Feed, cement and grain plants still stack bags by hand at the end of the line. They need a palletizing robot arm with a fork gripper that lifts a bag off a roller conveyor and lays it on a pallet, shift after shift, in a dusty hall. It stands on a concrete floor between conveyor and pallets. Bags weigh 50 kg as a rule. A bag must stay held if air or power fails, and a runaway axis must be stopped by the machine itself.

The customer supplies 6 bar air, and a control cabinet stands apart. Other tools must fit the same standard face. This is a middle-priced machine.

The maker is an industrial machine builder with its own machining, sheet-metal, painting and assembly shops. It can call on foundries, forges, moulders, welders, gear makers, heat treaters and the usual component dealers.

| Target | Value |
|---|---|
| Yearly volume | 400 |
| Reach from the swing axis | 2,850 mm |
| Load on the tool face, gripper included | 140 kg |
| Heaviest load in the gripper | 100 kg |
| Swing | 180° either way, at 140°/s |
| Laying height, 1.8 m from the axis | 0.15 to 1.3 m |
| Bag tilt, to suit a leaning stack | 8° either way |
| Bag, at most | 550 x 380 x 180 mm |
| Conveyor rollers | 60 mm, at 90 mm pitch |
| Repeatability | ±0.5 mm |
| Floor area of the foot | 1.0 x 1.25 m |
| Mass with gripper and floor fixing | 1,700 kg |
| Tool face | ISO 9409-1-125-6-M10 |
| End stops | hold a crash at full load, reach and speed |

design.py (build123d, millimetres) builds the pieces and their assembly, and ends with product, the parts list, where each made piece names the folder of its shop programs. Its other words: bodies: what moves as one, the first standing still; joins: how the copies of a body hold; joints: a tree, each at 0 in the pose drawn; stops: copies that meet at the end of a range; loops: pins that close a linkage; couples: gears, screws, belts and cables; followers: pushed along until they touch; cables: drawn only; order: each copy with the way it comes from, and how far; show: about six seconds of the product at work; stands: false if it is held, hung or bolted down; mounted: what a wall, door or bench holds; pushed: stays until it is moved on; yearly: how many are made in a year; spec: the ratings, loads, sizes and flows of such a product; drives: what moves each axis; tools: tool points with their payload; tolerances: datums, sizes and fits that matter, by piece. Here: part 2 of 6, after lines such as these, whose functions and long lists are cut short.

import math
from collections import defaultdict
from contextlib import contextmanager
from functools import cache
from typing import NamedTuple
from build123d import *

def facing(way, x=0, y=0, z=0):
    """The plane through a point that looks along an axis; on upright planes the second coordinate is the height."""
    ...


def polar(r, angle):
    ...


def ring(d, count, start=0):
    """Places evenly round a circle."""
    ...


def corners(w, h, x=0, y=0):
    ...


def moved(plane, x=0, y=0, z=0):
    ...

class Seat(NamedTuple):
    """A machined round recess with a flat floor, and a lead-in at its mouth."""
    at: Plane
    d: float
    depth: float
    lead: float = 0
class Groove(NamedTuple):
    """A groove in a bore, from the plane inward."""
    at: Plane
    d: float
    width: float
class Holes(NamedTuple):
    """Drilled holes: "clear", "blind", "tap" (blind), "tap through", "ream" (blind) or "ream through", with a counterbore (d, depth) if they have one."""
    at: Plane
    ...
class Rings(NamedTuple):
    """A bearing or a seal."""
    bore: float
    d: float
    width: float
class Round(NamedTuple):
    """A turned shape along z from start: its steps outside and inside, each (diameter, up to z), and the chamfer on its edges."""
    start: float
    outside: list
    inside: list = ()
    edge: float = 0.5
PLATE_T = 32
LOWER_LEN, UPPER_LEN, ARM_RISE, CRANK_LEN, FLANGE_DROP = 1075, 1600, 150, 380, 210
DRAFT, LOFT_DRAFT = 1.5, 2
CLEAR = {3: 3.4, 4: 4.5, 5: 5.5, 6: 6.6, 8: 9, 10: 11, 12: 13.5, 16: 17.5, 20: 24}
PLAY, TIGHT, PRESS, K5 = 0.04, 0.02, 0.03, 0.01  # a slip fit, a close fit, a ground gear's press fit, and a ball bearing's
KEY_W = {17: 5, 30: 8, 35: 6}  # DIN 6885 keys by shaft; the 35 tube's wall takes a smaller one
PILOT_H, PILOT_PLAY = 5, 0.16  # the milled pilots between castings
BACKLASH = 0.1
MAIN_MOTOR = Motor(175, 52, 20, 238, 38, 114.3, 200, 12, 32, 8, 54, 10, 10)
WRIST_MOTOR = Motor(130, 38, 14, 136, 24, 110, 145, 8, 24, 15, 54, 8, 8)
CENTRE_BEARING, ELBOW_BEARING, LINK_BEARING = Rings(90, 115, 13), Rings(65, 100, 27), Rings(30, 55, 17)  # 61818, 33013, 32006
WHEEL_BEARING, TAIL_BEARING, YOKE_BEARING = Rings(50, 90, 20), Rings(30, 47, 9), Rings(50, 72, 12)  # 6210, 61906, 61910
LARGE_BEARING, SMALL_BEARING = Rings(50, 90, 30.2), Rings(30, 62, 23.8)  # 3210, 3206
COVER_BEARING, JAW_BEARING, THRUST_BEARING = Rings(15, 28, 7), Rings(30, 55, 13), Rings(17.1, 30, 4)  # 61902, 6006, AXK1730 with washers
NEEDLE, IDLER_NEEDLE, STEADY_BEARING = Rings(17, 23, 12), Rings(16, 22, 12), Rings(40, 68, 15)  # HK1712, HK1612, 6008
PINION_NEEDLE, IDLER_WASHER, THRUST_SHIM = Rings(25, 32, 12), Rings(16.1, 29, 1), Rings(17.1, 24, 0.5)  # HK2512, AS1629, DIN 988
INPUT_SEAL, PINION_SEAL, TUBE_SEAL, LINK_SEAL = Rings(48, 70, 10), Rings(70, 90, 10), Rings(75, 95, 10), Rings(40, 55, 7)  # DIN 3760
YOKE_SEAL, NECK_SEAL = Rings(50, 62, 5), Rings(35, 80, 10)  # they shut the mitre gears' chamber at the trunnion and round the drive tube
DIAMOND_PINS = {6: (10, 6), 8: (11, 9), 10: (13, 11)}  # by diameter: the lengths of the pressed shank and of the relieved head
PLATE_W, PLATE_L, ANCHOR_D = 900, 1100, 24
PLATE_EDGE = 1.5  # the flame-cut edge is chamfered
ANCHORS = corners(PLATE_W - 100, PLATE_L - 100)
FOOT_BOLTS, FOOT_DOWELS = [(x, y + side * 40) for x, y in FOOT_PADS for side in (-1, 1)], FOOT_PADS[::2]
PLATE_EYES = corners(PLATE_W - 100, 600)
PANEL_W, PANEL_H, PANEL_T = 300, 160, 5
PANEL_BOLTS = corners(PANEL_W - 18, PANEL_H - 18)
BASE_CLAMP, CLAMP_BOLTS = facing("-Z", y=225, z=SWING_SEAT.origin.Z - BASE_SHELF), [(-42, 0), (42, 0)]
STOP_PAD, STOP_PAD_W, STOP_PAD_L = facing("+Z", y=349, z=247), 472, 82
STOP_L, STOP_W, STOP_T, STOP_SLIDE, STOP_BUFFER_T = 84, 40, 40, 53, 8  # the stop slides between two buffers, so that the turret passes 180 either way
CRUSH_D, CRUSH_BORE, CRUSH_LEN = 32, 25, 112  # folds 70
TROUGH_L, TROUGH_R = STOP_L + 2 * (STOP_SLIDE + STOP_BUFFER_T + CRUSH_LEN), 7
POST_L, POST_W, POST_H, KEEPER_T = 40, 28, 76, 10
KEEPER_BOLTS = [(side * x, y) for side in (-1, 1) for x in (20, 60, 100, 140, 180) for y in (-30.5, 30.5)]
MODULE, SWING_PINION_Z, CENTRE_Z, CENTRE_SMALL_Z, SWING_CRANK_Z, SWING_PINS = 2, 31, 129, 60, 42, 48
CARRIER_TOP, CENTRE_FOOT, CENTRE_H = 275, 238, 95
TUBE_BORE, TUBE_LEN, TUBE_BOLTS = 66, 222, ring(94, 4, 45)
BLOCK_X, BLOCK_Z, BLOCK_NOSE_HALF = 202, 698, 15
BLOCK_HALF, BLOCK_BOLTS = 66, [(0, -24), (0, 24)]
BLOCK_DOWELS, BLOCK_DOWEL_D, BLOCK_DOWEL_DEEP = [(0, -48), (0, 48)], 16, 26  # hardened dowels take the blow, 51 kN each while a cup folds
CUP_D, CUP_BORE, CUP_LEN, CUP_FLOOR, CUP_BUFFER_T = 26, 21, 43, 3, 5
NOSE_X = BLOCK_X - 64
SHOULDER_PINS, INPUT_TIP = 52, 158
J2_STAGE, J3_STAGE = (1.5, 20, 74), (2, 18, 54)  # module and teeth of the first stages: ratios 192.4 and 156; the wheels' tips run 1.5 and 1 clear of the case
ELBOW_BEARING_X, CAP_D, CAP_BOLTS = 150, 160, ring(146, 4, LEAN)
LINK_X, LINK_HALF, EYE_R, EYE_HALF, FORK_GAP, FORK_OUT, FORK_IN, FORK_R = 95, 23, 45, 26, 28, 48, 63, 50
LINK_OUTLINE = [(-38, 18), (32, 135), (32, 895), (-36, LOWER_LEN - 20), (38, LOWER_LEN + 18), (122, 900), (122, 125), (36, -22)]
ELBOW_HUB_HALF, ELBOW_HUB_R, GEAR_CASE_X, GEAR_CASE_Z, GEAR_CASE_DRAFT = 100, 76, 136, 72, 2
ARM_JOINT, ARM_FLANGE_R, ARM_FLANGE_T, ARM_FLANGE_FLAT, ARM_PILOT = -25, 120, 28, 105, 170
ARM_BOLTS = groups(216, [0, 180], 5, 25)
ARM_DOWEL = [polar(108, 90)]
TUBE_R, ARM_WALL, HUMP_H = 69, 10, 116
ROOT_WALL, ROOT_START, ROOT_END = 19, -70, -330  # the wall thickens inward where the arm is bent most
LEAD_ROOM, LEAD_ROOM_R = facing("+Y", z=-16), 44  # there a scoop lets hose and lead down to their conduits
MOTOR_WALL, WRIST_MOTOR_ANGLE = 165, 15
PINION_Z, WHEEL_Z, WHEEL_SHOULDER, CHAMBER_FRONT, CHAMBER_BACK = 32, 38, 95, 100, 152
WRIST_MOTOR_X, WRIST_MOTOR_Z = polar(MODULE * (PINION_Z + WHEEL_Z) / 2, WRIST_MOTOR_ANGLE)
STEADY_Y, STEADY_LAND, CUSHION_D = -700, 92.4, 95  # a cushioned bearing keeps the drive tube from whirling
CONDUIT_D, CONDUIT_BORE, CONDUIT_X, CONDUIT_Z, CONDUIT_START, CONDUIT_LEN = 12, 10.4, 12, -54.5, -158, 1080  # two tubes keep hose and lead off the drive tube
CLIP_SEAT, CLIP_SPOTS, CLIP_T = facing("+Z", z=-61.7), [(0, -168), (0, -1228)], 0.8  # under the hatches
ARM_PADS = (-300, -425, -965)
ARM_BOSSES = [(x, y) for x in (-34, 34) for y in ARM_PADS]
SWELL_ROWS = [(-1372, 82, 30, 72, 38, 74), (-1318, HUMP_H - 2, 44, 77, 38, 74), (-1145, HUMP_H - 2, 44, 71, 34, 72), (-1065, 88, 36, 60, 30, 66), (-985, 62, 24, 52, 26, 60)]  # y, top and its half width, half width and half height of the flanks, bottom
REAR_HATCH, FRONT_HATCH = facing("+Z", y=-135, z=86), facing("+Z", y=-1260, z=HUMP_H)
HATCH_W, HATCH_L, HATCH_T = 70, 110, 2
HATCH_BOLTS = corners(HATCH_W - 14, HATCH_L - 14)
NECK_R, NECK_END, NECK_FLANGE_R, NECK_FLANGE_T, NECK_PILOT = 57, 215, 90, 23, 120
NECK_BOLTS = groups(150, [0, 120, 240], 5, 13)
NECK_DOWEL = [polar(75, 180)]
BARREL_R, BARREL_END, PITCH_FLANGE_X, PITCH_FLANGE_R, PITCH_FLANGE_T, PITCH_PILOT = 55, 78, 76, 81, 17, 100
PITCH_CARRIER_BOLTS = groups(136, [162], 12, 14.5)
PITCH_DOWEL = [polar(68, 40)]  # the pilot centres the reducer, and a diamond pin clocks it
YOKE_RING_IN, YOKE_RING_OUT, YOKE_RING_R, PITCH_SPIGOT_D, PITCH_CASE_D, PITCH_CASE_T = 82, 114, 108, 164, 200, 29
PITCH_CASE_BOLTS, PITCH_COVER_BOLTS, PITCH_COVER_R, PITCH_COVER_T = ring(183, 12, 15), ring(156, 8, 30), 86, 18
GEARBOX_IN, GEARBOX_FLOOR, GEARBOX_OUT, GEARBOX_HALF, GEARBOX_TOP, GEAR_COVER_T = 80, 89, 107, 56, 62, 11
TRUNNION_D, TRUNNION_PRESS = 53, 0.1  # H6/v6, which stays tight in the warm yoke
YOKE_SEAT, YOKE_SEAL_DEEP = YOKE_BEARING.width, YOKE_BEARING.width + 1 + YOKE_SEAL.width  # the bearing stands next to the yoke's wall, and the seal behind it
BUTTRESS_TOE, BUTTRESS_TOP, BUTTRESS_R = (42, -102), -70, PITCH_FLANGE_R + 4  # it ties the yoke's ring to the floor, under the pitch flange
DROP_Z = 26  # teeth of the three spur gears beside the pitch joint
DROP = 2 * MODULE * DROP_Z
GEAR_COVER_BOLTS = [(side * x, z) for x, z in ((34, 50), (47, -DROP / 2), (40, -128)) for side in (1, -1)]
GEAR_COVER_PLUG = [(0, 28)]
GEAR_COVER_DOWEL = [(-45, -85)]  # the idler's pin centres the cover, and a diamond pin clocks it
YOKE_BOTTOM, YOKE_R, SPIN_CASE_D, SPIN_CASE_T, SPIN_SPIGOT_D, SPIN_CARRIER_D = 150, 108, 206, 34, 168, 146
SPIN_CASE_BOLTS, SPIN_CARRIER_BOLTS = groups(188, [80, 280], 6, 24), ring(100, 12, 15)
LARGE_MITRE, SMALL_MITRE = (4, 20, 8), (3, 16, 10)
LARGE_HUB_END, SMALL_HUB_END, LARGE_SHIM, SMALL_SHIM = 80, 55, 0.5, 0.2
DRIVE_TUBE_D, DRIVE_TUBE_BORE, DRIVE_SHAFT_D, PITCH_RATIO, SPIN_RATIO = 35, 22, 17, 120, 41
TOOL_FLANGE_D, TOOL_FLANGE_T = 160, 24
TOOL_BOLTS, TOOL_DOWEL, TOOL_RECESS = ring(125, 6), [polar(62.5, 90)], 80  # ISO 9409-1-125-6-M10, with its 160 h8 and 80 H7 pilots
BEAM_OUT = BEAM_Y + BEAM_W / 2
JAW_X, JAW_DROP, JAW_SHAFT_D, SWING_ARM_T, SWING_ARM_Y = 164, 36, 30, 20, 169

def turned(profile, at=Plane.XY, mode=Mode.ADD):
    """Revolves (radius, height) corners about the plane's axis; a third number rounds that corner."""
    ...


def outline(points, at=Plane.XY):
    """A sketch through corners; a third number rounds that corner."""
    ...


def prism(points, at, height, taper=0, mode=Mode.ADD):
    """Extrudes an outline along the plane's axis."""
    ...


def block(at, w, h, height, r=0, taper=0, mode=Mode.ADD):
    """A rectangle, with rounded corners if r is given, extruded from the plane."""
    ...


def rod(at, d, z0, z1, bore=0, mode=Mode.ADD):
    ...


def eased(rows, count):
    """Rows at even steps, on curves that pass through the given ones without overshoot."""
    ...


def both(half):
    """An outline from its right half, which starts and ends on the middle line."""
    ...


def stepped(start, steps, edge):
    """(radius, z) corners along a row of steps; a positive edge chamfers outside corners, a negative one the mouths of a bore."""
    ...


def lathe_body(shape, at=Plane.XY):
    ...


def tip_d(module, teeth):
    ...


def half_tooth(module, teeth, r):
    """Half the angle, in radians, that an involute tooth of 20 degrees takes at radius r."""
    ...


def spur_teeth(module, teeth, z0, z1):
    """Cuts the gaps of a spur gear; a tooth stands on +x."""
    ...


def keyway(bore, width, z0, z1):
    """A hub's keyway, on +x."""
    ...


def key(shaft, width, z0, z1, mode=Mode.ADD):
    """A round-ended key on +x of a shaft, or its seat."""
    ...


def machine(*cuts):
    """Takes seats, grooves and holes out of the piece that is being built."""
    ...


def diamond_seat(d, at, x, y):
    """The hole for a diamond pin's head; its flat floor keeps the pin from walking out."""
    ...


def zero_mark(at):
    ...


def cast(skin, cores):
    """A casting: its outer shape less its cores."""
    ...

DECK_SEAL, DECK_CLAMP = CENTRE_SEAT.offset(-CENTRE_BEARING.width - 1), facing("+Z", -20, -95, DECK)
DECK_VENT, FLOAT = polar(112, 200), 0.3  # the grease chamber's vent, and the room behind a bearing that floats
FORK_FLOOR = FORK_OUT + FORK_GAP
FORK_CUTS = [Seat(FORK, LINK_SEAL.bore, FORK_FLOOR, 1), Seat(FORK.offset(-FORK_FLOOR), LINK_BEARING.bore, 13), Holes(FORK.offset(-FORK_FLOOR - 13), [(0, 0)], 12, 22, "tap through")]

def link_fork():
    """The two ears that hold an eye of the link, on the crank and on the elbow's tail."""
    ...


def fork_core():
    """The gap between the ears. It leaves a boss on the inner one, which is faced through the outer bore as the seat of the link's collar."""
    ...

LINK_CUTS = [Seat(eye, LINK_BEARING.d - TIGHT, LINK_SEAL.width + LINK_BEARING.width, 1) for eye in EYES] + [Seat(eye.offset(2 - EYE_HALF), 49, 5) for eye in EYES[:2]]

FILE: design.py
@cache
def link_skin():
    with BuildPart() as skin:
        prism([(*p, 160) if 100 < p[1] < LOWER_LEN - 100 else (*p, 10) for p in LINK_OUTLINE], facing("+X"), LINK_HALF, 3)
        fillet(skin.faces().sort_by(Axis.X)[-1].edges(), 7)
        block(facing("+X", LINK_HALF, 77, 520), 58, 620, -14, 28, 25, Mode.SUBTRACT)
        for z in (0, LOWER_LEN):
            turned([(0, 0), (EYE_R + 1, 0), (EYE_R - 1, EYE_HALF), (0, EYE_HALF)], facing("+X", z=z))
        mirror(about=Plane.YZ)
    return skin.part


def make_link():
    with BuildPart() as link:
        add(link_skin())
        machine(*LINK_CUTS)
    return link.part


ARM_LINE = facing("+Y", z=ARM_RISE)
HOUSING_FRONT = facing("-Y", 0, ARM_JOINT, ARM_RISE)
HOUSING_SIDES = [facing("+X", ELBOW_HUB_HALF), facing("-X", -ELBOW_HUB_HALF)]
WRIST_MOTORS = {side: facing("+Y", side * WRIST_MOTOR_X, MOTOR_WALL, ARM_RISE + WRIST_MOTOR_Z) for side in (1, -1)}
TAIL_MIDDLE, TAIL_HALF = 74, 24
SHAFT_FLOAT = 1  # the shafts are located in the wrist, and their rear bearings slide as the arm warms
TAIL_CLAMP = facing("-X", LINK_X - FORK_IN, 342, 25)
CHAMBER_PORTS = [Holes(facing(way, 0, 138, ARM_RISE + WRIST_MOTOR_Z + side * 72), [(0, 0)], 10, wall, "tap through") for side, way, wall in ((1, "+Z", 29), (-1, "-Z", 10))]
GLAND_PAD, GLAND_SPOTS = facing("+Z", -24, 50, ARM_RISE + 96), [(14, 0), (-14, 0)]


@cache
def elbow_housing_skin():
    with BuildPart() as skin:
        turned([(0, ARM_JOINT), (ARM_FLANGE_R, ARM_JOINT), (ARM_FLANGE_R, 22, 10), (92, 48, 25), (84, 110), (0, 110)], ARM_LINE)
        for side in (1, -1):
            z = ARM_RISE + WRIST_MOTOR_Z
            with BuildPart(mode=Mode.PRIVATE) as case:
                low, high = z - GEAR_CASE_Z, z + GEAR_CASE_Z
                prism([(80, low, 24), (MOTOR_WALL + 30, low), (MOTOR_WALL + 30, high), (80, high, 24)], facing("+X"), side * GEAR_CASE_X, GEAR_CASE_DRAFT)
                fillet(case.faces().sort_by(Axis.X)[-1 if side > 0 else 0].edges().filter_by(lambda e: e.center().Y < MOTOR_WALL), 14)
                split(bisect_by=facing("-Y", y=MOTOR_WALL))
            add(case.part)
            turned([(0, -95), (20, -92), (42, -60, 40), (42, -26, 12), (0, -14)], moved(WRIST_MOTORS[side], -side * 102), Mode.SUBTRACT)
            prism([(-20, 0), (70, -20), (125, 110), (-20, 110)], facing("+X"), side * 62, 3)
        for width in (8, -56):
            block(facing("+X", 0, GLAND_PAD.origin.Y, GLAND_PAD.origin.Z - 23), 36, 50, width, 3, DRAFT)
        turned([(0, -ELBOW_HUB_HALF), (ELBOW_HUB_R - 3, -ELBOW_HUB_HALF), (ELBOW_HUB_R, 0), (ELBOW_HUB_R - 3, ELBOW_HUB_HALF), (0, ELBOW_HUB_HALF)], facing("+X"))
        prism(both([(0, -ARM_FLANGE_FLAT - 3), (110, -ARM_FLANGE_FLAT - 6), (110, 0), (0, 0)]), HOUSING_FRONT, 60, mode=Mode.SUBTRACT)
        for way in (1, -1):
            prism([(10, -58), (CRANK_LEN - 95, -46), (CRANK_LEN - 95, 46), (200, 50, 70), (140, 112), (40, 112), (10, 40)], facing("+X", TAIL_MIDDLE), way * TAIL_HALF, 3)
            prism([(135, 36, 12), (210, -36, 12), (265, 32, 12)], facing("+X", TAIL_MIDDLE + way * TAIL_HALF), -way * 17, 15, Mode.SUBTRACT)
        link_fork()
    return skin.part


@cache
def elbow_housing_cores():
    with BuildPart() as gears:
        turned([(0, ARM_JOINT - 50), (ARM_PILOT / 2 - 3, ARM_JOINT - 50), (ARM_PILOT / 2 - 3, 20, 15), (66, 70, 10), (42, 70), (42, CHAMBER_FRONT + 5), (0, CHAMBER_FRONT + 5)], ARM_LINE)
        prism([(-112, 62, 40), (-112, -24, 36), (0, -46, 60), (112, -24, 36), (112, 62, 40)], ARM_LINE.offset(CHAMBER_FRONT), CHAMBER_BACK - CHAMBER_FRONT)
        for motor in WRIST_MOTORS.values():
            rod(motor, 74, -20, 45)
    with BuildPart() as pin:
        turned([(0, -140), (27, -140), (29.5, -62), (36, -55), (36, 55), (29.5, 62), (27, 140), (0, 140)], facing("+X"))
        turned([(0, -50), (47, -44, 10), (47, 44, 10), (0, 50)], facing("+X", 0, 15, 7))
    return [gears.part, pin.part, fork_core()]


ELBOW_HOUSING_CUTS = [Seat(HOUSING_SIDES[0], ELBOW_BEARING.bore, 2 * ELBOW_HUB_HALF, 1), *FORK_CUTS,
                      Seat(HOUSING_FRONT, ARM_PILOT, 7, 1), Seat(facing("-Y", 0, 70, ARM_RISE), WHEEL_BEARING.d + TIGHT, WHEEL_SHOULDER + SHAFT_FLOAT - 70, 2.5),
                      Seat(facing("-Y", 0, CHAMBER_BACK, ARM_RISE), TAIL_BEARING.d + TIGHT, 7 + SHAFT_FLOAT, 1),
                      Holes(HOUSING_FRONT, ARM_BOLTS, 12, 25, "tap"), Holes(HOUSING_FRONT, ARM_DOWEL, 10, 12, "ream"),
                      *(cut for motor in WRIST_MOTORS.values() for cut in (Seat(motor, WRIST_MOTOR.spigot, 3.5, 0.5), Holes(motor, ring(WRIST_MOTOR.pcd, 4, 45), 8, 16, "tap"))),
                      Holes(GLAND_PAD.offset(8), GLAND_SPOTS, 16, 54, "tap through", (26, 8)), Holes(TAIL_CLAMP, CLAMP_BOLTS, 6, 12, "tap"), *CHAMBER_PORTS]


def make_elbow_housing():
    with BuildPart() as housing:
        cast(elbow_housing_skin(), elbow_housing_cores())
        machine(*ELBOW_HOUSING_CUTS)
    return housing.part


ARM_END = NECK_END - UPPER_LEN
ARM_REAR, ARM_FRONT = facing("+Y", y=ARM_JOINT), facing("-Y", y=ARM_END)
ARM_BOSS_TOP = facing("+Z", z=TUBE_R + 4)
LAND_R, LAND_ANGLE, LAND_W, LAND_DEEP = 137.5, 51, 80, 6


def swell(rows, wall=0):
    """The upper arm's front end, which rises to hold the air and signal fittings."""
    sections = []
    for y, top, top_half, half, flank, bottom in eased(rows, 15):
        top, top_half, half, bottom = top - wall, top_half - wall / 2, half - 2 * wall, bottom - 2 * wall
        sections.append(outline(both([(0, -bottom), (half / 2, 6 - bottom, 24), (half, -flank, 8), (half, flank, 8), (top_half, top - 1.5, 8), (0, top)]), facing("+Y", y=y)).face())
    loft(sections)


@cache
def upper_arm_skin():
    with BuildPart() as skin:
        swell(SWELL_ROWS)
        for side in (1, -1):  # a long flute in each flank
            turned([(0, ARM_END), (56, ARM_END), (56, -1220, 400), (30, -1060), (0, -1060)], facing("+Y", side * 120), Mode.SUBTRACT)
        back = ARM_JOINT - ARM_FLANGE_T
        turned([(0, ARM_JOINT), (ARM_FLANGE_R, ARM_JOINT), (ARM_FLANGE_R, back - 1), (92, back - 4), (TUBE_R + 8, back - 16, 20), (TUBE_R, back - 110, 200),
                (TUBE_R, ARM_END + 40, 14), (NECK_FLANGE_R, ARM_END + 26, 4), (NECK_FLANGE_R, ARM_END), (0, ARM_END)], facing("+Y").rotated((0, 90, 0)))
        prism(both([(0, -ARM_FLANGE_R - 5), (80, -ARM_FLANGE_R - 5), (80, 2 - ARM_FLANGE_FLAT), (0, -ARM_FLANGE_FLAT)]), ARM_REAR, -40, mode=Mode.SUBTRACT)
        top, middle = REAR_HATCH.origin.Z, REAR_HATCH.origin.Y
        for way in (1, -1):
            prism([(back + 6, 40), (back + 6, 112), (middle + 60, top - 1), (middle - 62, top - 1, 20), (middle - 130, 62), (middle - 130, 40)], facing("+X"), way * (HATCH_W / 2 + 3), DRAFT)
            for y in ARM_PADS:
                block(facing("+X", 0, y, TUBE_R - 13), 26, 34, way * 46, 3, 1)
        for hatch in (FRONT_HATCH, REAR_HATCH):
            block(hatch, HATCH_W, HATCH_L, -6, 6)
    return skin.part


@cache
def upper_arm_cores():
    with BuildPart() as core:
        r, root, mouth = TUBE_R - ARM_WALL, TUBE_R - ROOT_WALL, ARM_JOINT + PILOT_H
        turned([(0, 50), (r + 8, 50), (r + 8, ARM_JOINT), (root, ROOT_START), (root, ROOT_END), (r, STEADY_Y + 28), (STEADY_LAND / 2, STEADY_Y + 12), (STEADY_LAND / 2, STEADY_Y - 12), (r, STEADY_Y - 38),
                (r, ARM_END + 55), (48, ARM_END + 35), (48, ARM_END - 70), (0, ARM_END - 70)], facing("+Y"))
        turned([(0, mouth), (LEAD_ROOM_R, mouth), (LEAD_ROOM_R, CONDUIT_START + 15), (LEAD_ROOM_R - 12, CONDUIT_START - 30), (0, CONDUIT_START - 30)], LEAD_ROOM)
        block(facing("-Y", 0, mouth, CLIP_SEAT.origin.Z + 12), 39, 24, mouth - CONDUIT_START + CONDUIT_LEN + 30, 7)  # the conduits lie in a channel, clear of the cushion on its way in
        prism([(ARM_END + 62, 30), (ARM_END + 78, HUMP_H - 17, 10), (-1150, HUMP_H - 17, 40), (-1010, 45), (-1010, 30)], facing("+X", -31), 62)
        for hatch in (FRONT_HATCH, REAR_HATCH):
            block(hatch.offset(-55), HATCH_W - 24, HATCH_L - 28, 95, 14, DRAFT)
    return [core.part]


UPPER_ARM_CUTS = [Seat(ARM_FRONT, NECK_PILOT, 8, 1), Holes(ARM_REAR, ARM_BOLTS, CLEAR[12], ARM_FLANGE_T), Holes(ARM_REAR, ARM_DOWEL, 10, 13, "ream"),
                  Holes(ARM_FRONT, [(-x, y) for x, y in NECK_BOLTS], 8, 19, "tap"), Holes(ARM_FRONT, [(-x, y) for x, y in NECK_DOWEL], 8, 11, "ream"),
                  Holes(FRONT_HATCH, HATCH_BOLTS, 5, 10, "tap"), Holes(REAR_HATCH, HATCH_BOLTS, 5, 10, "tap"), Holes(ARM_BOSS_TOP, ARM_BOSSES, 8, 12, "tap"),
                  Holes(facing("-Z", z=-TUBE_R - 5), [(x, -y) for x, y in CLIP_SPOTS], 5, ARM_WALL + 6, "tap through")]


def spigot(at, d, height):
    """A pilot with its lead-in."""
    turned([(0, 0), (d / 2, 0), (d / 2, height - 1), (d / 2 - 1, height), (0, height)], at)


def make_upper_arm():
    with BuildPart() as arm:
        add(upper_arm_skin())
        spigot(ARM_REAR, ARM_PILOT - PILOT_PLAY, PILOT_H)
        add(upper_arm_cores(), mode=Mode.SUBTRACT)
        with BuildSketch(ARM_REAR.offset(-ARM_FLANGE_T)):  # lands for the screw heads
            for side in (0, 180):
                SlotArc(Edge.make_three_point_arc(*(polar(LAND_R, side + a) for a in (-LAND_ANGLE, 0, LAND_ANGLE))), LAND_W)
        extrude(amount=-LAND_DEEP, mode=Mode.SUBTRACT)
        machine(*UPPER_ARM_CUTS)
    return arm.part


NECK_FACE, PITCH_FACE, BARREL_FACE = facing("+Y", y=NECK_END), facing("+X", PITCH_FLANGE_X), facing("-X", -BARREL_END)

LARGE_SHOULDER, SMALL_SHOULDER = LARGE_HUB_END - LARGE_BEARING.width, SMALL_HUB_END - SMALL_BEARING.width
THROAT_D, THROAT_DEEP = 86, 8  # bored round the large mitre gears
CIRCLIP_D, CIRCLIP_T = 65, 2  # DIN 472 for a 62 bore
WRIST_PORTS = [Holes(facing(way, x, 0, side * BARREL_R), [(0, 0)], 10, 12, "tap through") for side, way, x in ((1, "+Z", 15), (-1, "-Z", -15))]  # grease in above the mitre gears, out below them


@cache
def wrist_housing_skin():
    with BuildPart() as skin:
        back = NECK_END - NECK_FLANGE_T
        turned([(0, 0), (BARREL_R - 3, 0), (NECK_R, 50, 40), (NECK_R, back - 11, 8), (NECK_R + 7, back - 4), (NECK_R + 7, back), (NECK_FLANGE_R, back), (NECK_FLANGE_R, NECK_END), (0, NECK_END)], facing("+Y"))
        back = PITCH_FLANGE_X - PITCH_FLANGE_T
        turned([(0, -BARREL_END), (BARREL_R, -BARREL_END), (BARREL_R, back - 10), (BARREL_R + 4, back - 6), (PITCH_FLANGE_R, back - 3), (PITCH_FLANGE_R, PITCH_FLANGE_X), (0, PITCH_FLANGE_X)], facing("+X").rotated((90, 0, 0)))
    return skin.part


@cache
def wrist_housing_cores():
    with BuildPart() as core:
        turned([(0, -BARREL_END - 40), (28.5, -BARREL_END - 40), (28.5, -27), (45, -27, 6), (45, 42), (41, 45), (41, PITCH_FLANGE_X + 45), (0, PITCH_FLANGE_X + 45)], facing("+X").rotated((90, 0, 0)))
        turned([(0, 0), (26, 0), (26, 18), (46, 26), (46, 42), (41.5, 45), (41.5, 52), (43, 56), (43, NECK_END + 50), (0, NECK_END + 50)], facing("+Y"))
    return [core.part]


def small_bearing_seat(face):
    """The seat of a small mitre gear's bearing, with its circlip groove."""
    out = -face.origin.X
    return [Seat(face, SMALL_BEARING.d, out - SMALL_SHOULDER, 0.5), Groove(face.offset(SMALL_HUB_END + CIRCLIP_T - out), CIRCLIP_D, CIRCLIP_T + 0.15)]


WRIST_HOUSING_CUTS = [Seat(NECK_FACE.offset(PILOT_H), LARGE_BEARING.d, NECK_END + PILOT_H - LARGE_SHOULDER, 1), Seat(facing("+X", LARGE_HUB_END), LARGE_BEARING.d, LARGE_BEARING.width, 0.5),
                      Seat(BARREL_FACE, YOKE_BEARING.d - K5, YOKE_SEAT, 1), *small_bearing_seat(BARREL_FACE.offset(-YOKE_SEAT)),
                      Holes(NECK_FACE, NECK_BOLTS, CLEAR[8], NECK_FLANGE_T), Holes(NECK_FACE, NECK_DOWEL, 8, 10, "ream"), Holes(PITCH_FACE, PITCH_DOWEL, 8, DIAMOND_PINS[8][0], "ream"),
                      Seat(facing("+Y", y=LARGE_SHOULDER), THROAT_D, THROAT_DEEP), Seat(facing("+X", LARGE_SHOULDER), THROAT_D, THROAT_DEEP),
                      zero_mark(facing("+Z", PITCH_FLANGE_X - 6, 0, PITCH_FLANGE_R)),
                      Holes(facing("-X", PITCH_FLANGE_X - PITCH_FLANGE_T - 7), [(-x, y) for x, y in PITCH_CARRIER_BOLTS], CLEAR[8], PITCH_FLANGE_T + 7, cbore=(18, 7))]


def make_wrist_housing():
    with BuildPart() as housing:
        add(wrist_housing_skin())
        spigot(NECK_FACE, NECK_PILOT - PILOT_PLAY, PILOT_H)
        spigot(PITCH_FACE, PITCH_PILOT - PLAY, LARGE_HUB_END - PITCH_FLANGE_X)
        add(wrist_housing_cores(), mode=Mode.SUBTRACT)
        machine(*WRIST_HOUSING_CUTS, *WRIST_PORTS)
    return housing.part


RING_FACE, GEARBOX_FACE, YOKE_UNDER = facing("+X", YOKE_RING_OUT), facing("-X", -GEARBOX_OUT), facing("-Z", z=-YOKE_BOTTOM)
GEARBOX_OUTLINE = [(-GEARBOX_HALF, GEARBOX_TOP, 32), (-GEARBOX_HALF, 1 - YOKE_BOTTOM, 6), (GEARBOX_HALF, 1 - YOKE_BOTTOM, 6), (GEARBOX_HALF, GEARBOX_TOP, 32)]
CHAMBER_OUTLINE = [(-33, 38, 32), (-33, -DROP - 33, 32), (33, -DROP - 33, 32), (33, 38, 32)]
CHAMBER_FLOOR, LOWER_SHAFT_LINE = facing("-X", -GEARBOX_FLOOR), facing("+X", z=-DROP).rotated((90, 0, 0))


@cache
def yoke_floor():
    with BuildPart() as floor:
        turned([(0, -YOKE_BOTTOM), (YOKE_R, -YOKE_BOTTOM), (YOKE_R, -124, 6), (55, -100, 30), (0, -96)])
        split(bisect_by=facing("+X", -GEARBOX_OUT))
        turned([(0, -GEARBOX_FLOOR), (38, -GEARBOX_FLOOR), (38, 38, 18), (0, 38)], LOWER_SHAFT_LINE)
    return floor.part


@cache
def yoke_skin():
    with BuildPart() as skin:
        add(yoke_floor())
        prism(GEARBOX_OUTLINE, GEARBOX_FACE, GEARBOX_IN - GEARBOX_OUT)
        width = YOKE_RING_OUT - YOKE_RING_IN
        turned([(0, 0), (YOKE_RING_R, 0), (YOKE_RING_R, -width, 6), (0, -width)], RING_FACE)
        foot = -135
        neck = [(-84, -60), (-52, -105, 40), (-46, foot), (46, foot), (52, -105, 40), (84, -60)]
        prism(neck, RING_FACE.offset(-8), 8 - width)
        with BuildPart(mode=Mode.PRIVATE) as buttress:
            prism([(YOKE_RING_IN, BUTTRESS_TOP), BUTTRESS_TOE, (BUTTRESS_TOE[0], foot), (YOKE_RING_IN, foot)], facing("-Y", y=YOKE_R), 2 * YOKE_R)
            prism(neck, facing("+X"), YOKE_RING_IN, mode=Mode.INTERSECT)
            rod(facing("+X"), 2 * BUTTRESS_R, 0, YOKE_RING_IN, mode=Mode.SUBTRACT)
        add(buttress.part)
    return skin.part


@cache
def yoke_cores():
    with BuildPart() as gears:
        prism(CHAMBER_OUTLINE, CHAMBER_FLOOR, 55)
        turned([(0, -GEARBOX_OUT), (28, -GEARBOX_OUT), (28, -28), (30, -26), (30, 30, 10), (0, 30)], LOWER_SHAFT_LINE)
        turned([(0, -DROP), (29, -DROP), (29, -144), (SPIN_SPIGOT_D / 2 - 3, -144), (SPIN_SPIGOT_D / 2 - 3, -185), (0, -185)])
        rod(CHAMBER_FLOOR, 45, GEARBOX_IN - GEARBOX_FLOOR, 5)
    with BuildPart() as eye:
        rod(RING_FACE, PITCH_SPIGOT_D - 6, YOKE_RING_IN - YOKE_RING_OUT, 35)
    return [gears.part, eye.part]


IDLER_PIN_DEEP = 7  # blind, as its seat in the cover is, so that the pin is shut in
YOKE_CUTS = [Seat(RING_FACE, PITCH_SPIGOT_D, YOKE_RING_OUT - YOKE_RING_IN, 1), Seat(YOKE_UNDER, SPIN_SPIGOT_D, 9, 1),
             Seat(CHAMBER_FLOOR, TRUNNION_D, GEARBOX_FLOOR - GEARBOX_IN, 0.5), *small_bearing_seat(moved(CHAMBER_FLOOR, 0, -DROP)),
             Seat(moved(CHAMBER_FLOOR, 0, -DROP / 2), IDLER_NEEDLE.bore - K5 - 2 * TIGHT, IDLER_PIN_DEEP),
             Holes(RING_FACE, PITCH_CASE_BOLTS, 8, 18, "tap"), Holes(YOKE_UNDER, SPIN_CASE_BOLTS, 8, 18, "tap"),
             Holes(GEARBOX_FACE, GEAR_COVER_BOLTS, 6, 13, "tap"), Holes(GEARBOX_FACE, GEAR_COVER_DOWEL, 6, DIAMOND_PINS[6][0], "ream"),
             zero_mark(facing("+Z", YOKE_RING_IN + 10, 0, YOKE_RING_R)), zero_mark(facing("+X", YOKE_R, 0, 6 - YOKE_BOTTOM))]


def make_yoke():
    with BuildPart() as yoke:
        cast(yoke_skin(), yoke_cores())
        machine(*YOKE_CUTS)
    return yoke.part


# Gears and shafts

SLEEVE_END, GEAR_FACE = 66, 16
MOTOR_BORE = (MAIN_MOTOR.shaft, MAIN_MOTOR.tip + 2)
J2_INPUT_TEETH, J3_INPUT_TEETH = ((module, teeth, INPUT_TIP - GEAR_FACE, INPUT_TIP) for module, teeth, _ in (J2_STAGE, J3_STAGE))
J2_INPUT_GEAR, J3_INPUT_GEAR = (Round(MAIN_MOTOR.shoulder, [(INPUT_SEAL.bore, SLEEVE_END), (shank, z0), (tip_d(module, teeth), z1)], [MOTOR_BORE, (CLEAR[10], z1)])
                                for shank, (module, teeth, z0, z1) in ((26, J2_INPUT_TEETH), (30, J3_INPUT_TEETH)))
SWING_PINION_TEETH, PINION_SCREW_SEAT, PINION_TIP = (MODULE, SWING_PINION_Z, 161, 185), 128, 200  # beyond its teeth the pinion runs in a needle bearing
SWING_PINION = Round(MAIN_MOTOR.shoulder, [(PINION_SEAL.bore, 40), (52, SWING_PINION_TEETH[2]), (tip_d(MODULE, SWING_PINION_Z), SWING_PINION_TEETH[3]), (PINION_NEEDLE.bore - K5, PINION_TIP)],
                     [MOTOR_BORE, (CLEAR[10], PINION_SCREW_SEAT), (17, PINION_TIP)])
MOTOR_KEYWAY = (MAIN_MOTOR.shaft, MAIN_MOTOR.key, MAIN_MOTOR.shoulder, MAIN_MOTOR.tip - 2)
KEYWAY_RELIEF = Groove(Plane.XY.offset(MOTOR_BORE[1]), 40.5, 6)  # the slotting tool runs out into it


def spur_gear(blank, *rows, hub=None):
    with BuildPart() as gear:
        lathe_body(blank)
        for row in rows:
            spur_teeth(*row)
        if hub:
            keyway(*hub)
    return gear.part


def motor_gear(blank, teeth):
    with BuildPart() as gear:
        add(spur_gear(blank, teeth, hub=MOTOR_KEYWAY))
        machine(KEYWAY_RELIEF)
    return gear.part


def make_input_gear():
    return motor_gear(J2_INPUT_GEAR, J2_INPUT_TEETH)


def make_crank_input_gear():
    return motor_gear(J3_INPUT_GEAR, J3_INPUT_TEETH)


def make_swing_pinion():
    return motor_gear(SWING_PINION, SWING_PINION_TEETH)


CENTRE_TEETH = [(MODULE, CENTRE_SMALL_Z, 17, 33), (MODULE, CENTRE_Z, 58, 78)]  # 2 over the carrier's floor, 4 under the turret's cored roof
CENTRE_GEAR = Round(0, [(CENTRE_BEARING.bore + K5, CENTRE_BEARING.width), *(step for m, z, z0, z1 in CENTRE_TEETH for step in ((96, z0), (tip_d(m, z), z1))),
                        (96, CENTRE_H - CENTRE_BEARING.width), (CENTRE_BEARING.bore + K5, CENTRE_H)], [(80, CENTRE_H)])


def make_centre_gear():
    return spur_gear(CENTRE_GEAR, *CENTRE_TEETH)


PINION_LEN = 40
WRIST_PINION_TEETH = (MODULE, PINION_Z, 0, 18)
WRIST_PINION = Round(0, [(tip_d(MODULE, PINION_Z), 18), (42, PINION_LEN)], [(WRIST_MOTOR.shaft, PINION_LEN)])
WRIST_PINION_KEYWAY = (WRIST_MOTOR.shaft, WRIST_MOTOR.key, 0, PINION_LEN)


def make_wrist_pinion():
    return spur_gear(WRIST_PINION, WRIST_PINION_TEETH, hub=WRIST_PINION_KEYWAY)


KEY_LEN = 18
SHAFT_TRACK = DRIVE_SHAFT_D - K5  # the needles run on the drive shaft itself
TUBE_REAR = 128  # the wheels' sizes count from the elbow pin
SHAFT_REAR = CHAMBER_BACK + 7
TUBE_LIP_D, SHAFT_LIP_D, LIP = 31.5, 14, 3  # each gear on the long shafts has a lip in its bore, which the shaft's end stops on
THRUST_STACK = THRUST_BEARING.width + THRUST_SHIM.width  # the front shim sets the mitre's mesh, the rear one 0.05 to 0.1 of end play
SHAFT_NOSE, MITRE_KEY, TUBE_NOSE = 20, 31, SMALL_HUB_END + THRUST_STACK  # shafts' sizes count from the apex of their mitre gear
PITCH_WHEEL_TEETH = (MODULE, WHEEL_Z, TUBE_REAR - GEAR_FACE, TUBE_REAR)
PITCH_WHEEL = Round(WHEEL_SHOULDER - WHEEL_BEARING.width, [(WHEEL_BEARING.bore + K5, WHEEL_SHOULDER), (58, TUBE_REAR - GEAR_FACE), (tip_d(MODULE, WHEEL_Z), TUBE_REAR), (48, TUBE_REAR + LIP)],
                    [(DRIVE_TUBE_D, TUBE_REAR), (TUBE_LIP_D, TUBE_REAR + LIP)])
PITCH_WHEEL_KEYWAY = (DRIVE_TUBE_D, KEY_W[DRIVE_TUBE_D], PITCH_WHEEL.start, TUBE_REAR + LIP)
SPIN_WHEEL_TEETH = (MODULE, WHEEL_Z, TUBE_REAR + THRUST_STACK, TUBE_REAR + THRUST_STACK + GEAR_FACE)
SPIN_WHEEL = Round(SPIN_WHEEL_TEETH[2], [(tip_d(MODULE, WHEEL_Z), SPIN_WHEEL_TEETH[3]), (34, SHAFT_REAR - TAIL_BEARING.width), (TAIL_BEARING.bore + K5, SHAFT_REAR)],
                   [(SHAFT_TRACK - PRESS, SHAFT_REAR - LIP), (SHAFT_LIP_D, SHAFT_REAR)])
SPIN_WHEEL_KEYWAY = (DRIVE_SHAFT_D, KEY_W[DRIVE_SHAFT_D], SPIN_WHEEL.start, SHAFT_REAR)


def make_pitch_wheel():
    return spur_gear(PITCH_WHEEL, PITCH_WHEEL_TEETH, hub=PITCH_WHEEL_KEYWAY)


def make_spin_wheel():
    return spur_gear(SPIN_WHEEL, SPIN_WHEEL_TEETH, hub=SPIN_WHEEL_KEYWAY)


ROOT_2 = math.sqrt(2)
DEDENDUM = 1.4


def on_cone(mitre, height, share=1):
    """(radius, z) of a point over the pitch cone of a mitre gear, whose apex is the origin; share 1 is the heel."""
    module, teeth, _ = mitre
    return share * (module * teeth / 2 + height / ROOT_2), share * (module * teeth / 2 - height / ROOT_2)


def toe_share(mitre):
    return 1 - mitre[2] * ROOT_2 / (mitre[0] * mitre[1])


def mitre_sides(mitre, bearing, shim, hub_end, bore, lip):
    module, back, hub = mitre[0], hub_end - bearing.width - shim, (bearing.bore + K5) / 2
    toe, rim = on_cone(mitre, module, toe_share(mitre)), module * (mitre[1] + 1) / 2
    land = on_cone(mitre, -DEDENDUM * module)[1] + 2.5
    return ([toe, (rim, toe[1] * rim / toe[0]), (rim, land), (hub + 4, land), (hub + 4, back), (hub, back), (hub, hub_end - 0.5), (hub - 0.5, hub_end)],
            stepped(toe[1], [lip, (bore, hub_end)], -0.5))


def mitre_flank(mitre):
    """One side of a tooth gap on the back cone, from its root up: (across, height over the pitch cone)."""
    module, teeth = mitre[0], mitre[1] * ROOT_2
    pitch, points = module * teeth / 2, []
    for height in (-1.02, -0.6, -0.1, 0.5, 1.15):
        r = pitch + height * module
        angle = math.pi / teeth - half_tooth(module, teeth, r) + BACKLASH / 2 / r
        points.append((r * math.sin(angle), r * math.cos(angle) - pitch))
    return points


def mitre_gear(mitre, sides, bore):
    with BuildPart() as gear:
        lathe_body(sides)
        sections = []
        for share in (0.5, 1.25):
            r, z = on_cone(mitre, 0, share)
            right = [(share * a, share * h) for a, h in mitre_flank(mitre)]
            left = [(-a, h) for a, h in right]
            with BuildSketch(Plane((r, 0, z), (0, -1, 0), (1, 0, 1))) as gap:
                with BuildLine():
                    Spline(right)
                    Spline(left)
                    ThreePointArc(left[0], (0, -share * DEDENDUM * mitre[0]), right[0])
                    Line(left[-1], right[-1])
                make_face()
            sections.append(gap.sketch.face())
        cutter = loft(sections, ruled=True, mode=Mode.PRIVATE)
        with PolarLocations(0, mitre[1], 180 / mitre[1]):
            add(cutter, mode=Mode.SUBTRACT)
        keyway(bore, KEY_W[bore], 0, sides[0][-1][1])
    return gear.part


LARGE_MITRE_SIDES = mitre_sides(LARGE_MITRE, LARGE_BEARING, LARGE_SHIM, LARGE_HUB_END, DRIVE_TUBE_D, (TUBE_LIP_D, TUBE_NOSE))
SMALL_MITRE_SIDES = mitre_sides(SMALL_MITRE, SMALL_BEARING, SMALL_SHIM, SMALL_HUB_END, DRIVE_SHAFT_D, (SHAFT_LIP_D, SHAFT_NOSE))


def make_large_mitre_gear():
    return mitre_gear(LARGE_MITRE, LARGE_MITRE_SIDES, DRIVE_TUBE_D)


def make_small_mitre_gear():
    return mitre_gear(SMALL_MITRE, SMALL_MITRE_SIDES, DRIVE_SHAFT_D)


DROP_TEETH = (MODULE, DROP_Z, GEARBOX_FLOOR + 3, GEARBOX_OUT - 1)
GEAR_SHAFT = Round(SHAFT_NOSE + 1, [(DRIVE_SHAFT_D - PRESS, SMALL_HUB_END), (24, DROP_TEETH[2]), (tip_d(MODULE, DROP_Z), DROP_TEETH[3]), (18, GEARBOX_OUT),
                                (COVER_BEARING.bore + K5, GEARBOX_OUT + COVER_BEARING.width)])
IDLER_FLOAT = 0.3  # between two hardened washers
IDLER_LEN = GEARBOX_OUT - GEARBOX_FLOOR - 2 * IDLER_WASHER.width - IDLER_FLOAT
IDLER_TEETH = (MODULE, DROP_Z, 0, IDLER_LEN - 1.5)
IDLER = Round(0, [(tip_d(MODULE, DROP_Z), IDLER_TEETH[3]), (30, IDLER_LEN)], [(IDLER_NEEDLE.d - TIGHT, IDLER_LEN)])


def make_gear_shaft():
    with BuildPart() as shaft:
        lathe_body(GEAR_SHAFT)
        spur_teeth(*DROP_TEETH)
        key(DRIVE_SHAFT_D, KEY_W[DRIVE_SHAFT_D], MITRE_KEY, MITRE_KEY + KEY_LEN, Mode.SUBTRACT)
    return shaft.part


def make_idler():
    return spur_gear(IDLER, IDLER_TEETH)


TUBE_END, SHAFT_END, TUBE_STOCK, TUBE_SEAT = UPPER_LEN + TUBE_REAR, UPPER_LEN + SHAFT_REAR - LIP, 36, 56
DRAW_THREADS = [Holes(facing(way, z=z), [(0, 0)], 8, 14, "tap") for way, z in (("-Z", SHAFT_NOSE), ("+Z", SHAFT_END))]  # a screw draws each gear on, so the slender shaft isn't pushed
TUBE_KEYS, SHAFT_KEYS = (TUBE_NOSE + 2, TUBE_END - 44), (MITRE_KEY, SHAFT_END - 21)
NEEDLE_SEATS = [Holes(facing("-Z", z=TUBE_NOSE), [(0, 0)], NEEDLE.d - TIGHT, NEEDLE.width + 1), Holes(facing("+Z", z=TUBE_END), [(0, 0)], NEEDLE.d - TIGHT, NEEDLE.width + 1)]


def make_drive_tube():
    with BuildPart() as tube:
        rod(Plane.XY, DRIVE_TUBE_D + PRESS, TUBE_NOSE, TUBE_END, DRIVE_TUBE_BORE)
        rod(Plane.XY, TUBE_STOCK, TUBE_NOSE + TUBE_SEAT, TUBE_END - TUBE_SEAT, DRIVE_TUBE_BORE)
        machine(*NEEDLE_SEATS)
        for z in TUBE_KEYS:
            key(DRIVE_TUBE_D, KEY_W[DRIVE_TUBE_D], z, z + KEY_LEN, Mode.SUBTRACT)
    return tube.part


def make_drive_shaft():
    with BuildPart() as shaft:
        rod(Plane.XY, SHAFT_TRACK, SHAFT_NOSE, SHAFT_END)
        rod(Plane.XY, DRIVE_SHAFT_D + PRESS, SHAFT_NOSE, SMALL_HUB_END)
        for z in SHAFT_KEYS:
            key(DRIVE_SHAFT_D, KEY_W[DRIVE_SHAFT_D], z, z + KEY_LEN, Mode.SUBTRACT)
        machine(*DRAW_THREADS)
    return shaft.part


# Turned pieces

def round_piece(shape, *cuts):
    with BuildPart() as piece:
        lathe_body(shape)
        machine(*cuts)
    return piece.part


def bush_shape(size):
    return Round(0, [(size.d, size.width)], [(size.bore, size.width)])


CABLE_TUBE = Round(-8, [(110, 0), (TUBE_SEAL.bore - PLAY, TUBE_LEN - 8)], [(TUBE_BORE, TUBE_LEN - 8)], 1)
CABLE_TUBE_CUTS = [Holes(Plane.XY, TUBE_BOLTS, CLEAR[6], 8)]
CRUSH_SLEEVE = Round(0, [(STOP_W - 0.2, 2), (CRUSH_D, CRUSH_LEN - 4), (STOP_W - 0.2, CRUSH_LEN)], [(CRUSH_BORE, CRUSH_LEN - 4), (0, CRUSH_LEN)], 0.1)
CRUSH_CUP = Round(0, [(CUP_D, CUP_LEN)], [(CLEAR[6], CUP_FLOOR), (CUP_BORE, CUP_LEN)])
PIN_HALF = ELBOW_BEARING_X + ELBOW_BEARING.width
ELBOW_PIN, PIN_BOLTS = Round(1 - PIN_HALF, [(ELBOW_BEARING.bore - TIGHT, PIN_HALF), (78, PIN_HALF + 10)], edge=1), ring(40, 4)
ELBOW_PIN_CUTS = [Holes(facing("-Z", z=1 - PIN_HALF), PIN_BOLTS, 10, 22, "tap")]
END_PLATE, END_PLATE_CUTS = Round(0, [(78, 10)]), [Holes(facing("+Z", z=10), PIN_BOLTS, CLEAR[10], 10)]
ELBOW_SPACER = Round(ELBOW_HUB_HALF, [(TUBE_SEAL.bore, ELBOW_BEARING_X)], [(ELBOW_BEARING.bore + 0.1, ELBOW_BEARING_X)], 1)  # its seal centres it; faced to set the preload
LINK_PIN_HEAD = FORK_OUT - EYE_HALF + LINK_SEAL.width
LINK_PIN = Round(-FORK_FLOOR - 11, [(LINK_BEARING.bore - TIGHT, -LINK_PIN_HEAD), (LINK_SEAL.bore - PLAY, 0)], [(CLEAR[12], -18), (20, 0)])
LINK_COLLAR = Round(-FORK_FLOOR, [(LINK_SEAL.bore - PLAY, 9 - FORK_FLOOR)], [(LINK_BEARING.bore + 0.1, 9 - FORK_FLOOR)])  # faced to bring the two eyes in line
LINK_GAP = 2 * (EYE_HALF - LINK_SEAL.width - LINK_BEARING.width)
LINK_SPACER = Round(0, [(37, 0.8), (48.6, LINK_GAP - 0.8), (37, LINK_GAP)], [(LINK_BEARING.bore + 0.1, LINK_GAP)], 0.3)  # its rim centres it in the eye; faced to set the preload
SPACER_TUBE = Round(LARGE_HUB_END, [(LARGE_BEARING.d - 0.2, NECK_END + PILOT_H + 0.4), (108, NECK_END + 7.9)], [(NECK_SEAL.d, NECK_END + 7.9)])
TRUNNION = Round(BARREL_END - YOKE_SEAL_DEEP - 2, [(YOKE_BEARING.bore + K5, BARREL_END + 1), (TRUNNION_D + TRUNNION_PRESS, GEARBOX_FLOOR), (57, GEARBOX_FLOOR + 1.5)], [(30, GEARBOX_FLOOR + 1.5)])
STEADY_SLEEVE = Round(-15, [(46, 0), (STEADY_BEARING.bore + K5, STEADY_BEARING.width)], [(TUBE_STOCK + 0.2, STEADY_BEARING.width)], 0.3)
STEADY_BUSH = Rings(DRIVE_SHAFT_D + 0.1, DRIVE_TUBE_BORE - 0.2, 30)  # oil-filled; three distance tubes push them to their places
DISTANCE_TUBE = Rings(19, 21, 527.5)
PITCH_COVER = Round(0, [(2 * PITCH_COVER_R, PITCH_COVER_T)], [(140, 8), (0, PITCH_COVER_T)], 1)
PITCH_COVER_TOP = facing("+Z", z=PITCH_COVER_T)
PITCH_COVER_CUTS = [Holes(PITCH_COVER_TOP, PITCH_COVER_BOLTS, CLEAR[5], PITCH_COVER_T, cbore=(10, 6)), Holes(PITCH_COVER_TOP, [(0, 0)], 10, PITCH_COVER_T - 8, "tap through")]
TOOL_FLANGE = Round(-TOOL_FLANGE_T, [(TOOL_FLANGE_D - PLAY, 0)], [(SPIN_CARRIER_D, 3 - TOOL_FLANGE_T), (0, -6), (TOOL_RECESS, 0)])
TOOL_FLANGE_CUTS = [Holes(Plane.XY, SPIN_CARRIER_BOLTS, CLEAR[8], TOOL_FLANGE_T - 3, cbore=(14, 9)), Holes(Plane.XY, TOOL_BOLTS, 10, TOOL_FLANGE_T - 3, "tap through"), Holes(Plane.XY, TOOL_DOWEL, 10, 12, "ream"),
                    zero_mark(facing("+X", TOOL_FLANGE_D / 2, 0, -TOOL_FLANGE_T / 2))]
SHAFT_CAP = ([(20.7, 0), (21, 0.3), (21, 4.5), (19.5, 6)], [(4.5, 0), (4.5, 1.5), (9, 6)])  # countersunk for ISO 10642 M8
COLLAR_D = 55
COLLAR = Round(0, [(COLLAR_D, 18)], [(JAW_SHAFT_D, 18)])
JAW_SPACER = Round(0, [(38, SWING_ARM_Y - BEAM_OUT)], [(JAW_SHAFT_D + 0.1, SWING_ARM_Y - BEAM_OUT)], 0.3)
COLLAR_CUTS = [Holes(facing("+X", COLLAR_D / 2, 0, 10), [(0, 0)], 8, 15, "tap through")]


def make_cable_tube():
    return round_piece(CABLE_TUBE, *CABLE_TUBE_CUTS)


def make_crush_sleeve():
    return round_piece(CRUSH_SLEEVE)


def make_crush_cup():
    return round_piece(CRUSH_CUP)


def make_elbow_pin():
    return round_piece(ELBOW_PIN, *ELBOW_PIN_CUTS)


def make_end_plate():
    return round_piece(END_PLATE, *END_PLATE_CUTS)


def make_elbow_spacer():
    return round_piece(ELBOW_SPACER)


def make_link_pin():
    return round_piece(LINK_PIN)


def make_link_collar():
    return round_piece(LINK_COLLAR)


def make_link_spacer():
    return round_piece(LINK_SPACER)


def make_steady_bush():
    return round_piece(bush_shape(STEADY_BUSH))


def make_steady_sleeve():
    return round_piece(STEADY_SLEEVE)


def make_spacer_tube():
    return round_piece(SPACER_TUBE)


def make_trunnion():
    return round_piece(TRUNNION)


def make_distance_tube():
    return make_ring(*DISTANCE_TUBE)


def make_conduit():
    return make_ring(CONDUIT_BORE, CONDUIT_D, CONDUIT_LEN)


def make_pitch_cover():
    return round_piece(PITCH_COVER, *PITCH_COVER_CUTS)


def make_tool_flange():
    return round_piece(TOOL_FLANGE, *TOOL_FLANGE_CUTS)


def make_shaft_cap():
    return round_piece(SHAFT_CAP)


def make_jaw_spacer():
    return round_piece(JAW_SPACER)


def make_collar():
    return round_piece(COLLAR, *COLLAR_CUTS)


# Plates, covers and stops

def plate(points, thickness, *cuts):
    with BuildPart() as piece:
        prism(points, Plane.XY, thickness)
        machine(*cuts)
    return piece.part


def rounded(w, h, r):
    return [(*p, r) for p in corners(w, h)]


def two_eyes(r0, r1, length, thickness):
    """A lever's outline: two circles along x and their tangents."""
    lean = math.degrees(math.acos((r0 - r1) / length))
    (ax, ay), (bx, by) = polar(r0, lean), polar(r1, lean)
    with BuildSketch() as plan:
        with BuildLine():
            ThreePointArc((ax, ay), (-r0, 0), (ax, -ay))
            ThreePointArc((length + bx, by), (length + r1, 0), (length + bx, -by))
            for way in (1, -1):
                Line((ax, way * ay), (length + bx, way * by))
        make_face()
    extrude(plan.sketch, thickness, dir=(0, 0, 1))


FLOOR_PLATE_CUTS = [Holes(facing("+Z", z=PLATE_T), FOOT_BOLTS + PLATE_EYES, 20, PLATE_T, "tap through"), Holes(facing("+Z", z=PLATE_T), ANCHORS, ANCHOR_D, PLATE_T),
                    Holes(facing("+Z", z=PLATE_T), FOOT_DOWELS, 12, 20, "ream")]


def make_floor_plate():
    with BuildPart() as floor:
        block(Plane.XY, PLATE_W, PLATE_L, PLATE_T, 30)
        chamfer(floor.faces().sort_by(Axis.Z)[-1].edges(), PLATE_EDGE)
        machine(*FLOOR_PLATE_CUTS)
    return floor.part


PANEL_OUT = facing("+Z", z=PANEL_T)
SOCKET_PITCH = 64  # a hood is 56 wide over its levers

SOCKET_SPOTS, BATTERY_SPOT, AIR_SPOT, EARTH_SPOT = [(k * SOCKET_PITCH - 108, 0) for k in range(3)], (90, 14), (68, -47), (114, -47)  # two power sockets, then signal
SOCKET_CUTOUT, SOCKET_BOLTS = (35, 112), corners(32, 130)  # size 24 B bulkhead housing, EN 175301-801
BATTERY_W, BATTERY_DEEP, BATTERY_BOLTS = 74, 66, corners(60, 83)


def make_connector_panel():
    with BuildPart() as panel:
        block(Plane.XY, PANEL_W, PANEL_H, PANEL_T, 6)
        for spot in SOCKET_SPOTS:
            block(moved(PANEL_OUT, *spot), *SOCKET_CUTOUT, -PANEL_T, 2, mode=Mode.SUBTRACT)
        block(moved(PANEL_OUT, *BATTERY_SPOT), BATTERY_W + 1, BATTERY_W + 1, -PANEL_T, 2, mode=Mode.SUBTRACT)
        machine(Holes(PANEL_OUT, PANEL_BOLTS, CLEAR[6], PANEL_T), *PANEL_TAPS, Holes(PANEL_OUT, [AIR_SPOT], 16.5, PANEL_T))
    return panel.part


PANEL_TAPS = [*(Holes(moved(PANEL_OUT, *spot), SOCKET_BOLTS, 4, PANEL_T, "tap through") for spot in SOCKET_SPOTS),
              Holes(moved(PANEL_OUT, *BATTERY_SPOT), BATTERY_BOLTS, 4, PANEL_T, "tap through"), Holes(PANEL_OUT, [EARTH_SPOT], 6, PANEL_T, "tap through")]
BOARD_W, BOARD_T, BOARD_BOLTS = 68, 1.6, corners(58, 58)


def make_backup_board():
    return plate(corners(BOARD_W, BOARD_W), BOARD_T, Holes(facing("+Z", z=BOARD_T), BOARD_BOLTS, 3.2, BOARD_T))


CAP_T = 3


def make_elbow_cap():
    with BuildPart() as cap:
        with BuildSketch():
            Circle(CAP_D / 2)
            with Locations(CAP_BOLTS):
                Circle(10)
                Circle(CLEAR[5] / 2, mode=Mode.SUBTRACT)
        extrude(amount=CAP_T)
    return cap.part


HATCH_TOP, HATCH_PORTS = facing("+Z", z=HATCH_T), [(0, 20), (0, -18)]


def make_rear_hatch():
    return plate(rounded(HATCH_W, HATCH_L, 6), HATCH_T, Holes(HATCH_TOP, HATCH_BOLTS, CLEAR[5], HATCH_T))


def make_front_hatch():
    return plate(rounded(HATCH_W, HATCH_L, 6), HATCH_T, Holes(HATCH_TOP, HATCH_BOLTS, CLEAR[5], HATCH_T), Holes(HATCH_TOP, HATCH_PORTS, 16.5, HATCH_T))


GEAR_COVER_TOP, GEAR_COVER_INSIDE = facing("+Z", z=GEAR_COVER_T), Plane((0, 0, 0), (-1, 0, 0), (0, 0, -1))
GEAR_COVER_CUTS = [Holes(GEAR_COVER_TOP, GEAR_COVER_BOLTS, CLEAR[6], GEAR_COVER_T, cbore=(11, 6)), Holes(GEAR_COVER_TOP, GEAR_COVER_PLUG, 10, GEAR_COVER_T, "tap through"),
                   *(seat for y in (0, -DROP) for seat in (Seat(moved(GEAR_COVER_INSIDE, 0, y), COVER_BEARING.d, COVER_BEARING.width + FLOAT, 0.5),
                                                           Seat(moved(GEAR_COVER_INSIDE, 0, y, -COVER_BEARING.width - FLOAT), 23, 1 - FLOAT))),
                   Seat(moved(GEAR_COVER_INSIDE, 0, -DROP / 2), IDLER_NEEDLE.bore, 6, 0.5), *(diamond_seat(6, GEAR_COVER_INSIDE, -x, y) for x, y in GEAR_COVER_DOWEL)]


def make_gear_cover():
    return plate(GEARBOX_OUTLINE, GEAR_COVER_T, *GEAR_COVER_CUTS)


STOP_OUTLINE, POST_OUTLINE, STOP_PLAY = rounded(STOP_L, STOP_W - 0.4, 4), rounded(POST_L, POST_W, 8), 0.3


def make_swing_stop():  # the turret's dog meets the post; at the sleeve's 108 kN they bear 300 and 440 MPa
    with BuildPart() as stop:
        prism(STOP_OUTLINE, Plane.XY, STOP_T - STOP_PLAY)
        prism(POST_OUTLINE, Plane.XY, POST_H)
    return stop.part


def make_stop_keeper():
    with BuildPart() as keeper:
        block(Plane.XY, TROUGH_L + 30, STOP_PAD_L + 8, KEEPER_T, 8)
        block(Plane.XY, POST_L + 2 * (STOP_SLIDE + STOP_BUFFER_T) + 1.5 * CRUSH_LEN, POST_W + 1, KEEPER_T, 6, mode=Mode.SUBTRACT)
        machine(Holes(facing("+Z", z=KEEPER_T), KEEPER_BOLTS, CLEAR[10], KEEPER_T))
    return keeper.part


STOP_BLOCK_T, STOP_BLOCK_NOSE, STOP_BLOCK_RIB = 28, 28, 16
STOP_BLOCK_OUTLINE = [(18, -BLOCK_HALF, 4), (18, BLOCK_HALF, 4), (-36, BLOCK_HALF, 8), (-36, BLOCK_NOSE_HALF, 12), (-78, BLOCK_NOSE_HALF, 3), (-78, -BLOCK_NOSE_HALF, 3),
                      (-50, -BLOCK_NOSE_HALF, 12), (-50, -BLOCK_HALF, 8)]
STOP_BLOCK_RIB_OUTLINE = [(*p, 3) for p in corners(92, 26, -30)]
STOP_BLOCK_NOSE_OUTLINE = [(*p, 3) for p in corners(28, 2 * BLOCK_NOSE_HALF, NOSE_X - BLOCK_X)]
STOP_BLOCK_CUTS = [Holes(facing("+Z", z=STOP_BLOCK_T), BLOCK_BOLTS, CLEAR[12], STOP_BLOCK_T, cbore=(20, 13)),
                   Holes(facing("+Z", z=STOP_BLOCK_T), BLOCK_DOWELS, BLOCK_DOWEL_D, STOP_BLOCK_T, "ream through")]


def make_stop_block():
    with BuildPart() as stop:
        prism(STOP_BLOCK_OUTLINE, Plane.XY, STOP_BLOCK_T)
        prism(STOP_BLOCK_NOSE_OUTLINE, Plane.XY, -STOP_BLOCK_NOSE)
        prism(STOP_BLOCK_RIB_OUTLINE, Plane.XY.offset(STOP_BLOCK_T), STOP_BLOCK_RIB)
        machine(*STOP_BLOCK_CUTS)
    return stop.part


def channel(inside, height, t, width):
    """A strip bent to a U, its back on z = 0 and its legs at both ends of x; the inside radius is one thickness."""
    x = inside / 2
    prism([(-x - t, height), (-x - t, 0, 2 * t), (x + t, 0, 2 * t), (x + t, height), (x, height), (x, t, t), (-x, t, t), (-x, height)], facing("-Y", y=width / 2), width)


GUARD = (MAIN_MOTOR.square, 106, 2, 66)  # inside, height, thickness, width
GUARD_HOLES = [(-20, 94), (20, 94)]


def make_encoder_guard():
    with BuildPart() as guard:
        channel(*GUARD)
        machine(Holes(facing("+X", GUARD[0]), GUARD_HOLES, CLEAR[6], 2 * GUARD[0]))
    return guard.part


HARNESS_W, HARNESS_BACK, HARNESS_T, HARNESS_EYE_D, HARNESS_RIM, CLAMP_EYE = 110, -20, 3, 72, 46, 58
# The turret's bracket holds the harness in a shelf high over the cable tube, so that J1 twists a long run of it; a flat in the eye keeps the grommet from turning
BRACKET_EYE, BRACKET_FLAT = facing("+Z", 0, -DECK_CLAMP.origin.Y, 265), 26
BRACKET_W, BRACKET_SHEET, BRACKET_TOE, BRACKET_FRONT, BRACKET_LAND, BRACKET_CORNER = 124, 5, -12, 43, 30, 6
BRACKET_TOP, BRACKET_END = BRACKET_EYE.origin.Z + BRACKET_SHEET / 2, BRACKET_EYE.origin.Y + HARNESS_RIM
BRACKET_TAPER = [(BRACKET_W / 2, BRACKET_LAND), (HARNESS_RIM, BRACKET_TOP - BRACKET_LAND)]
BRACKET_CLAMP = facing("-Y", 0, BRACKET_FRONT, 165)  # for the leads that go on into the lower arm


def flatted(d, flat, at=Plane.XY):
    """A sketch of a circle with a flat toward -y."""
    with BuildSketch(at) as sketch:
        Circle(d / 2)
        with Locations((0, -flat - d / 2)):
            Rectangle(d, d, mode=Mode.SUBTRACT)
    return sketch.sketch
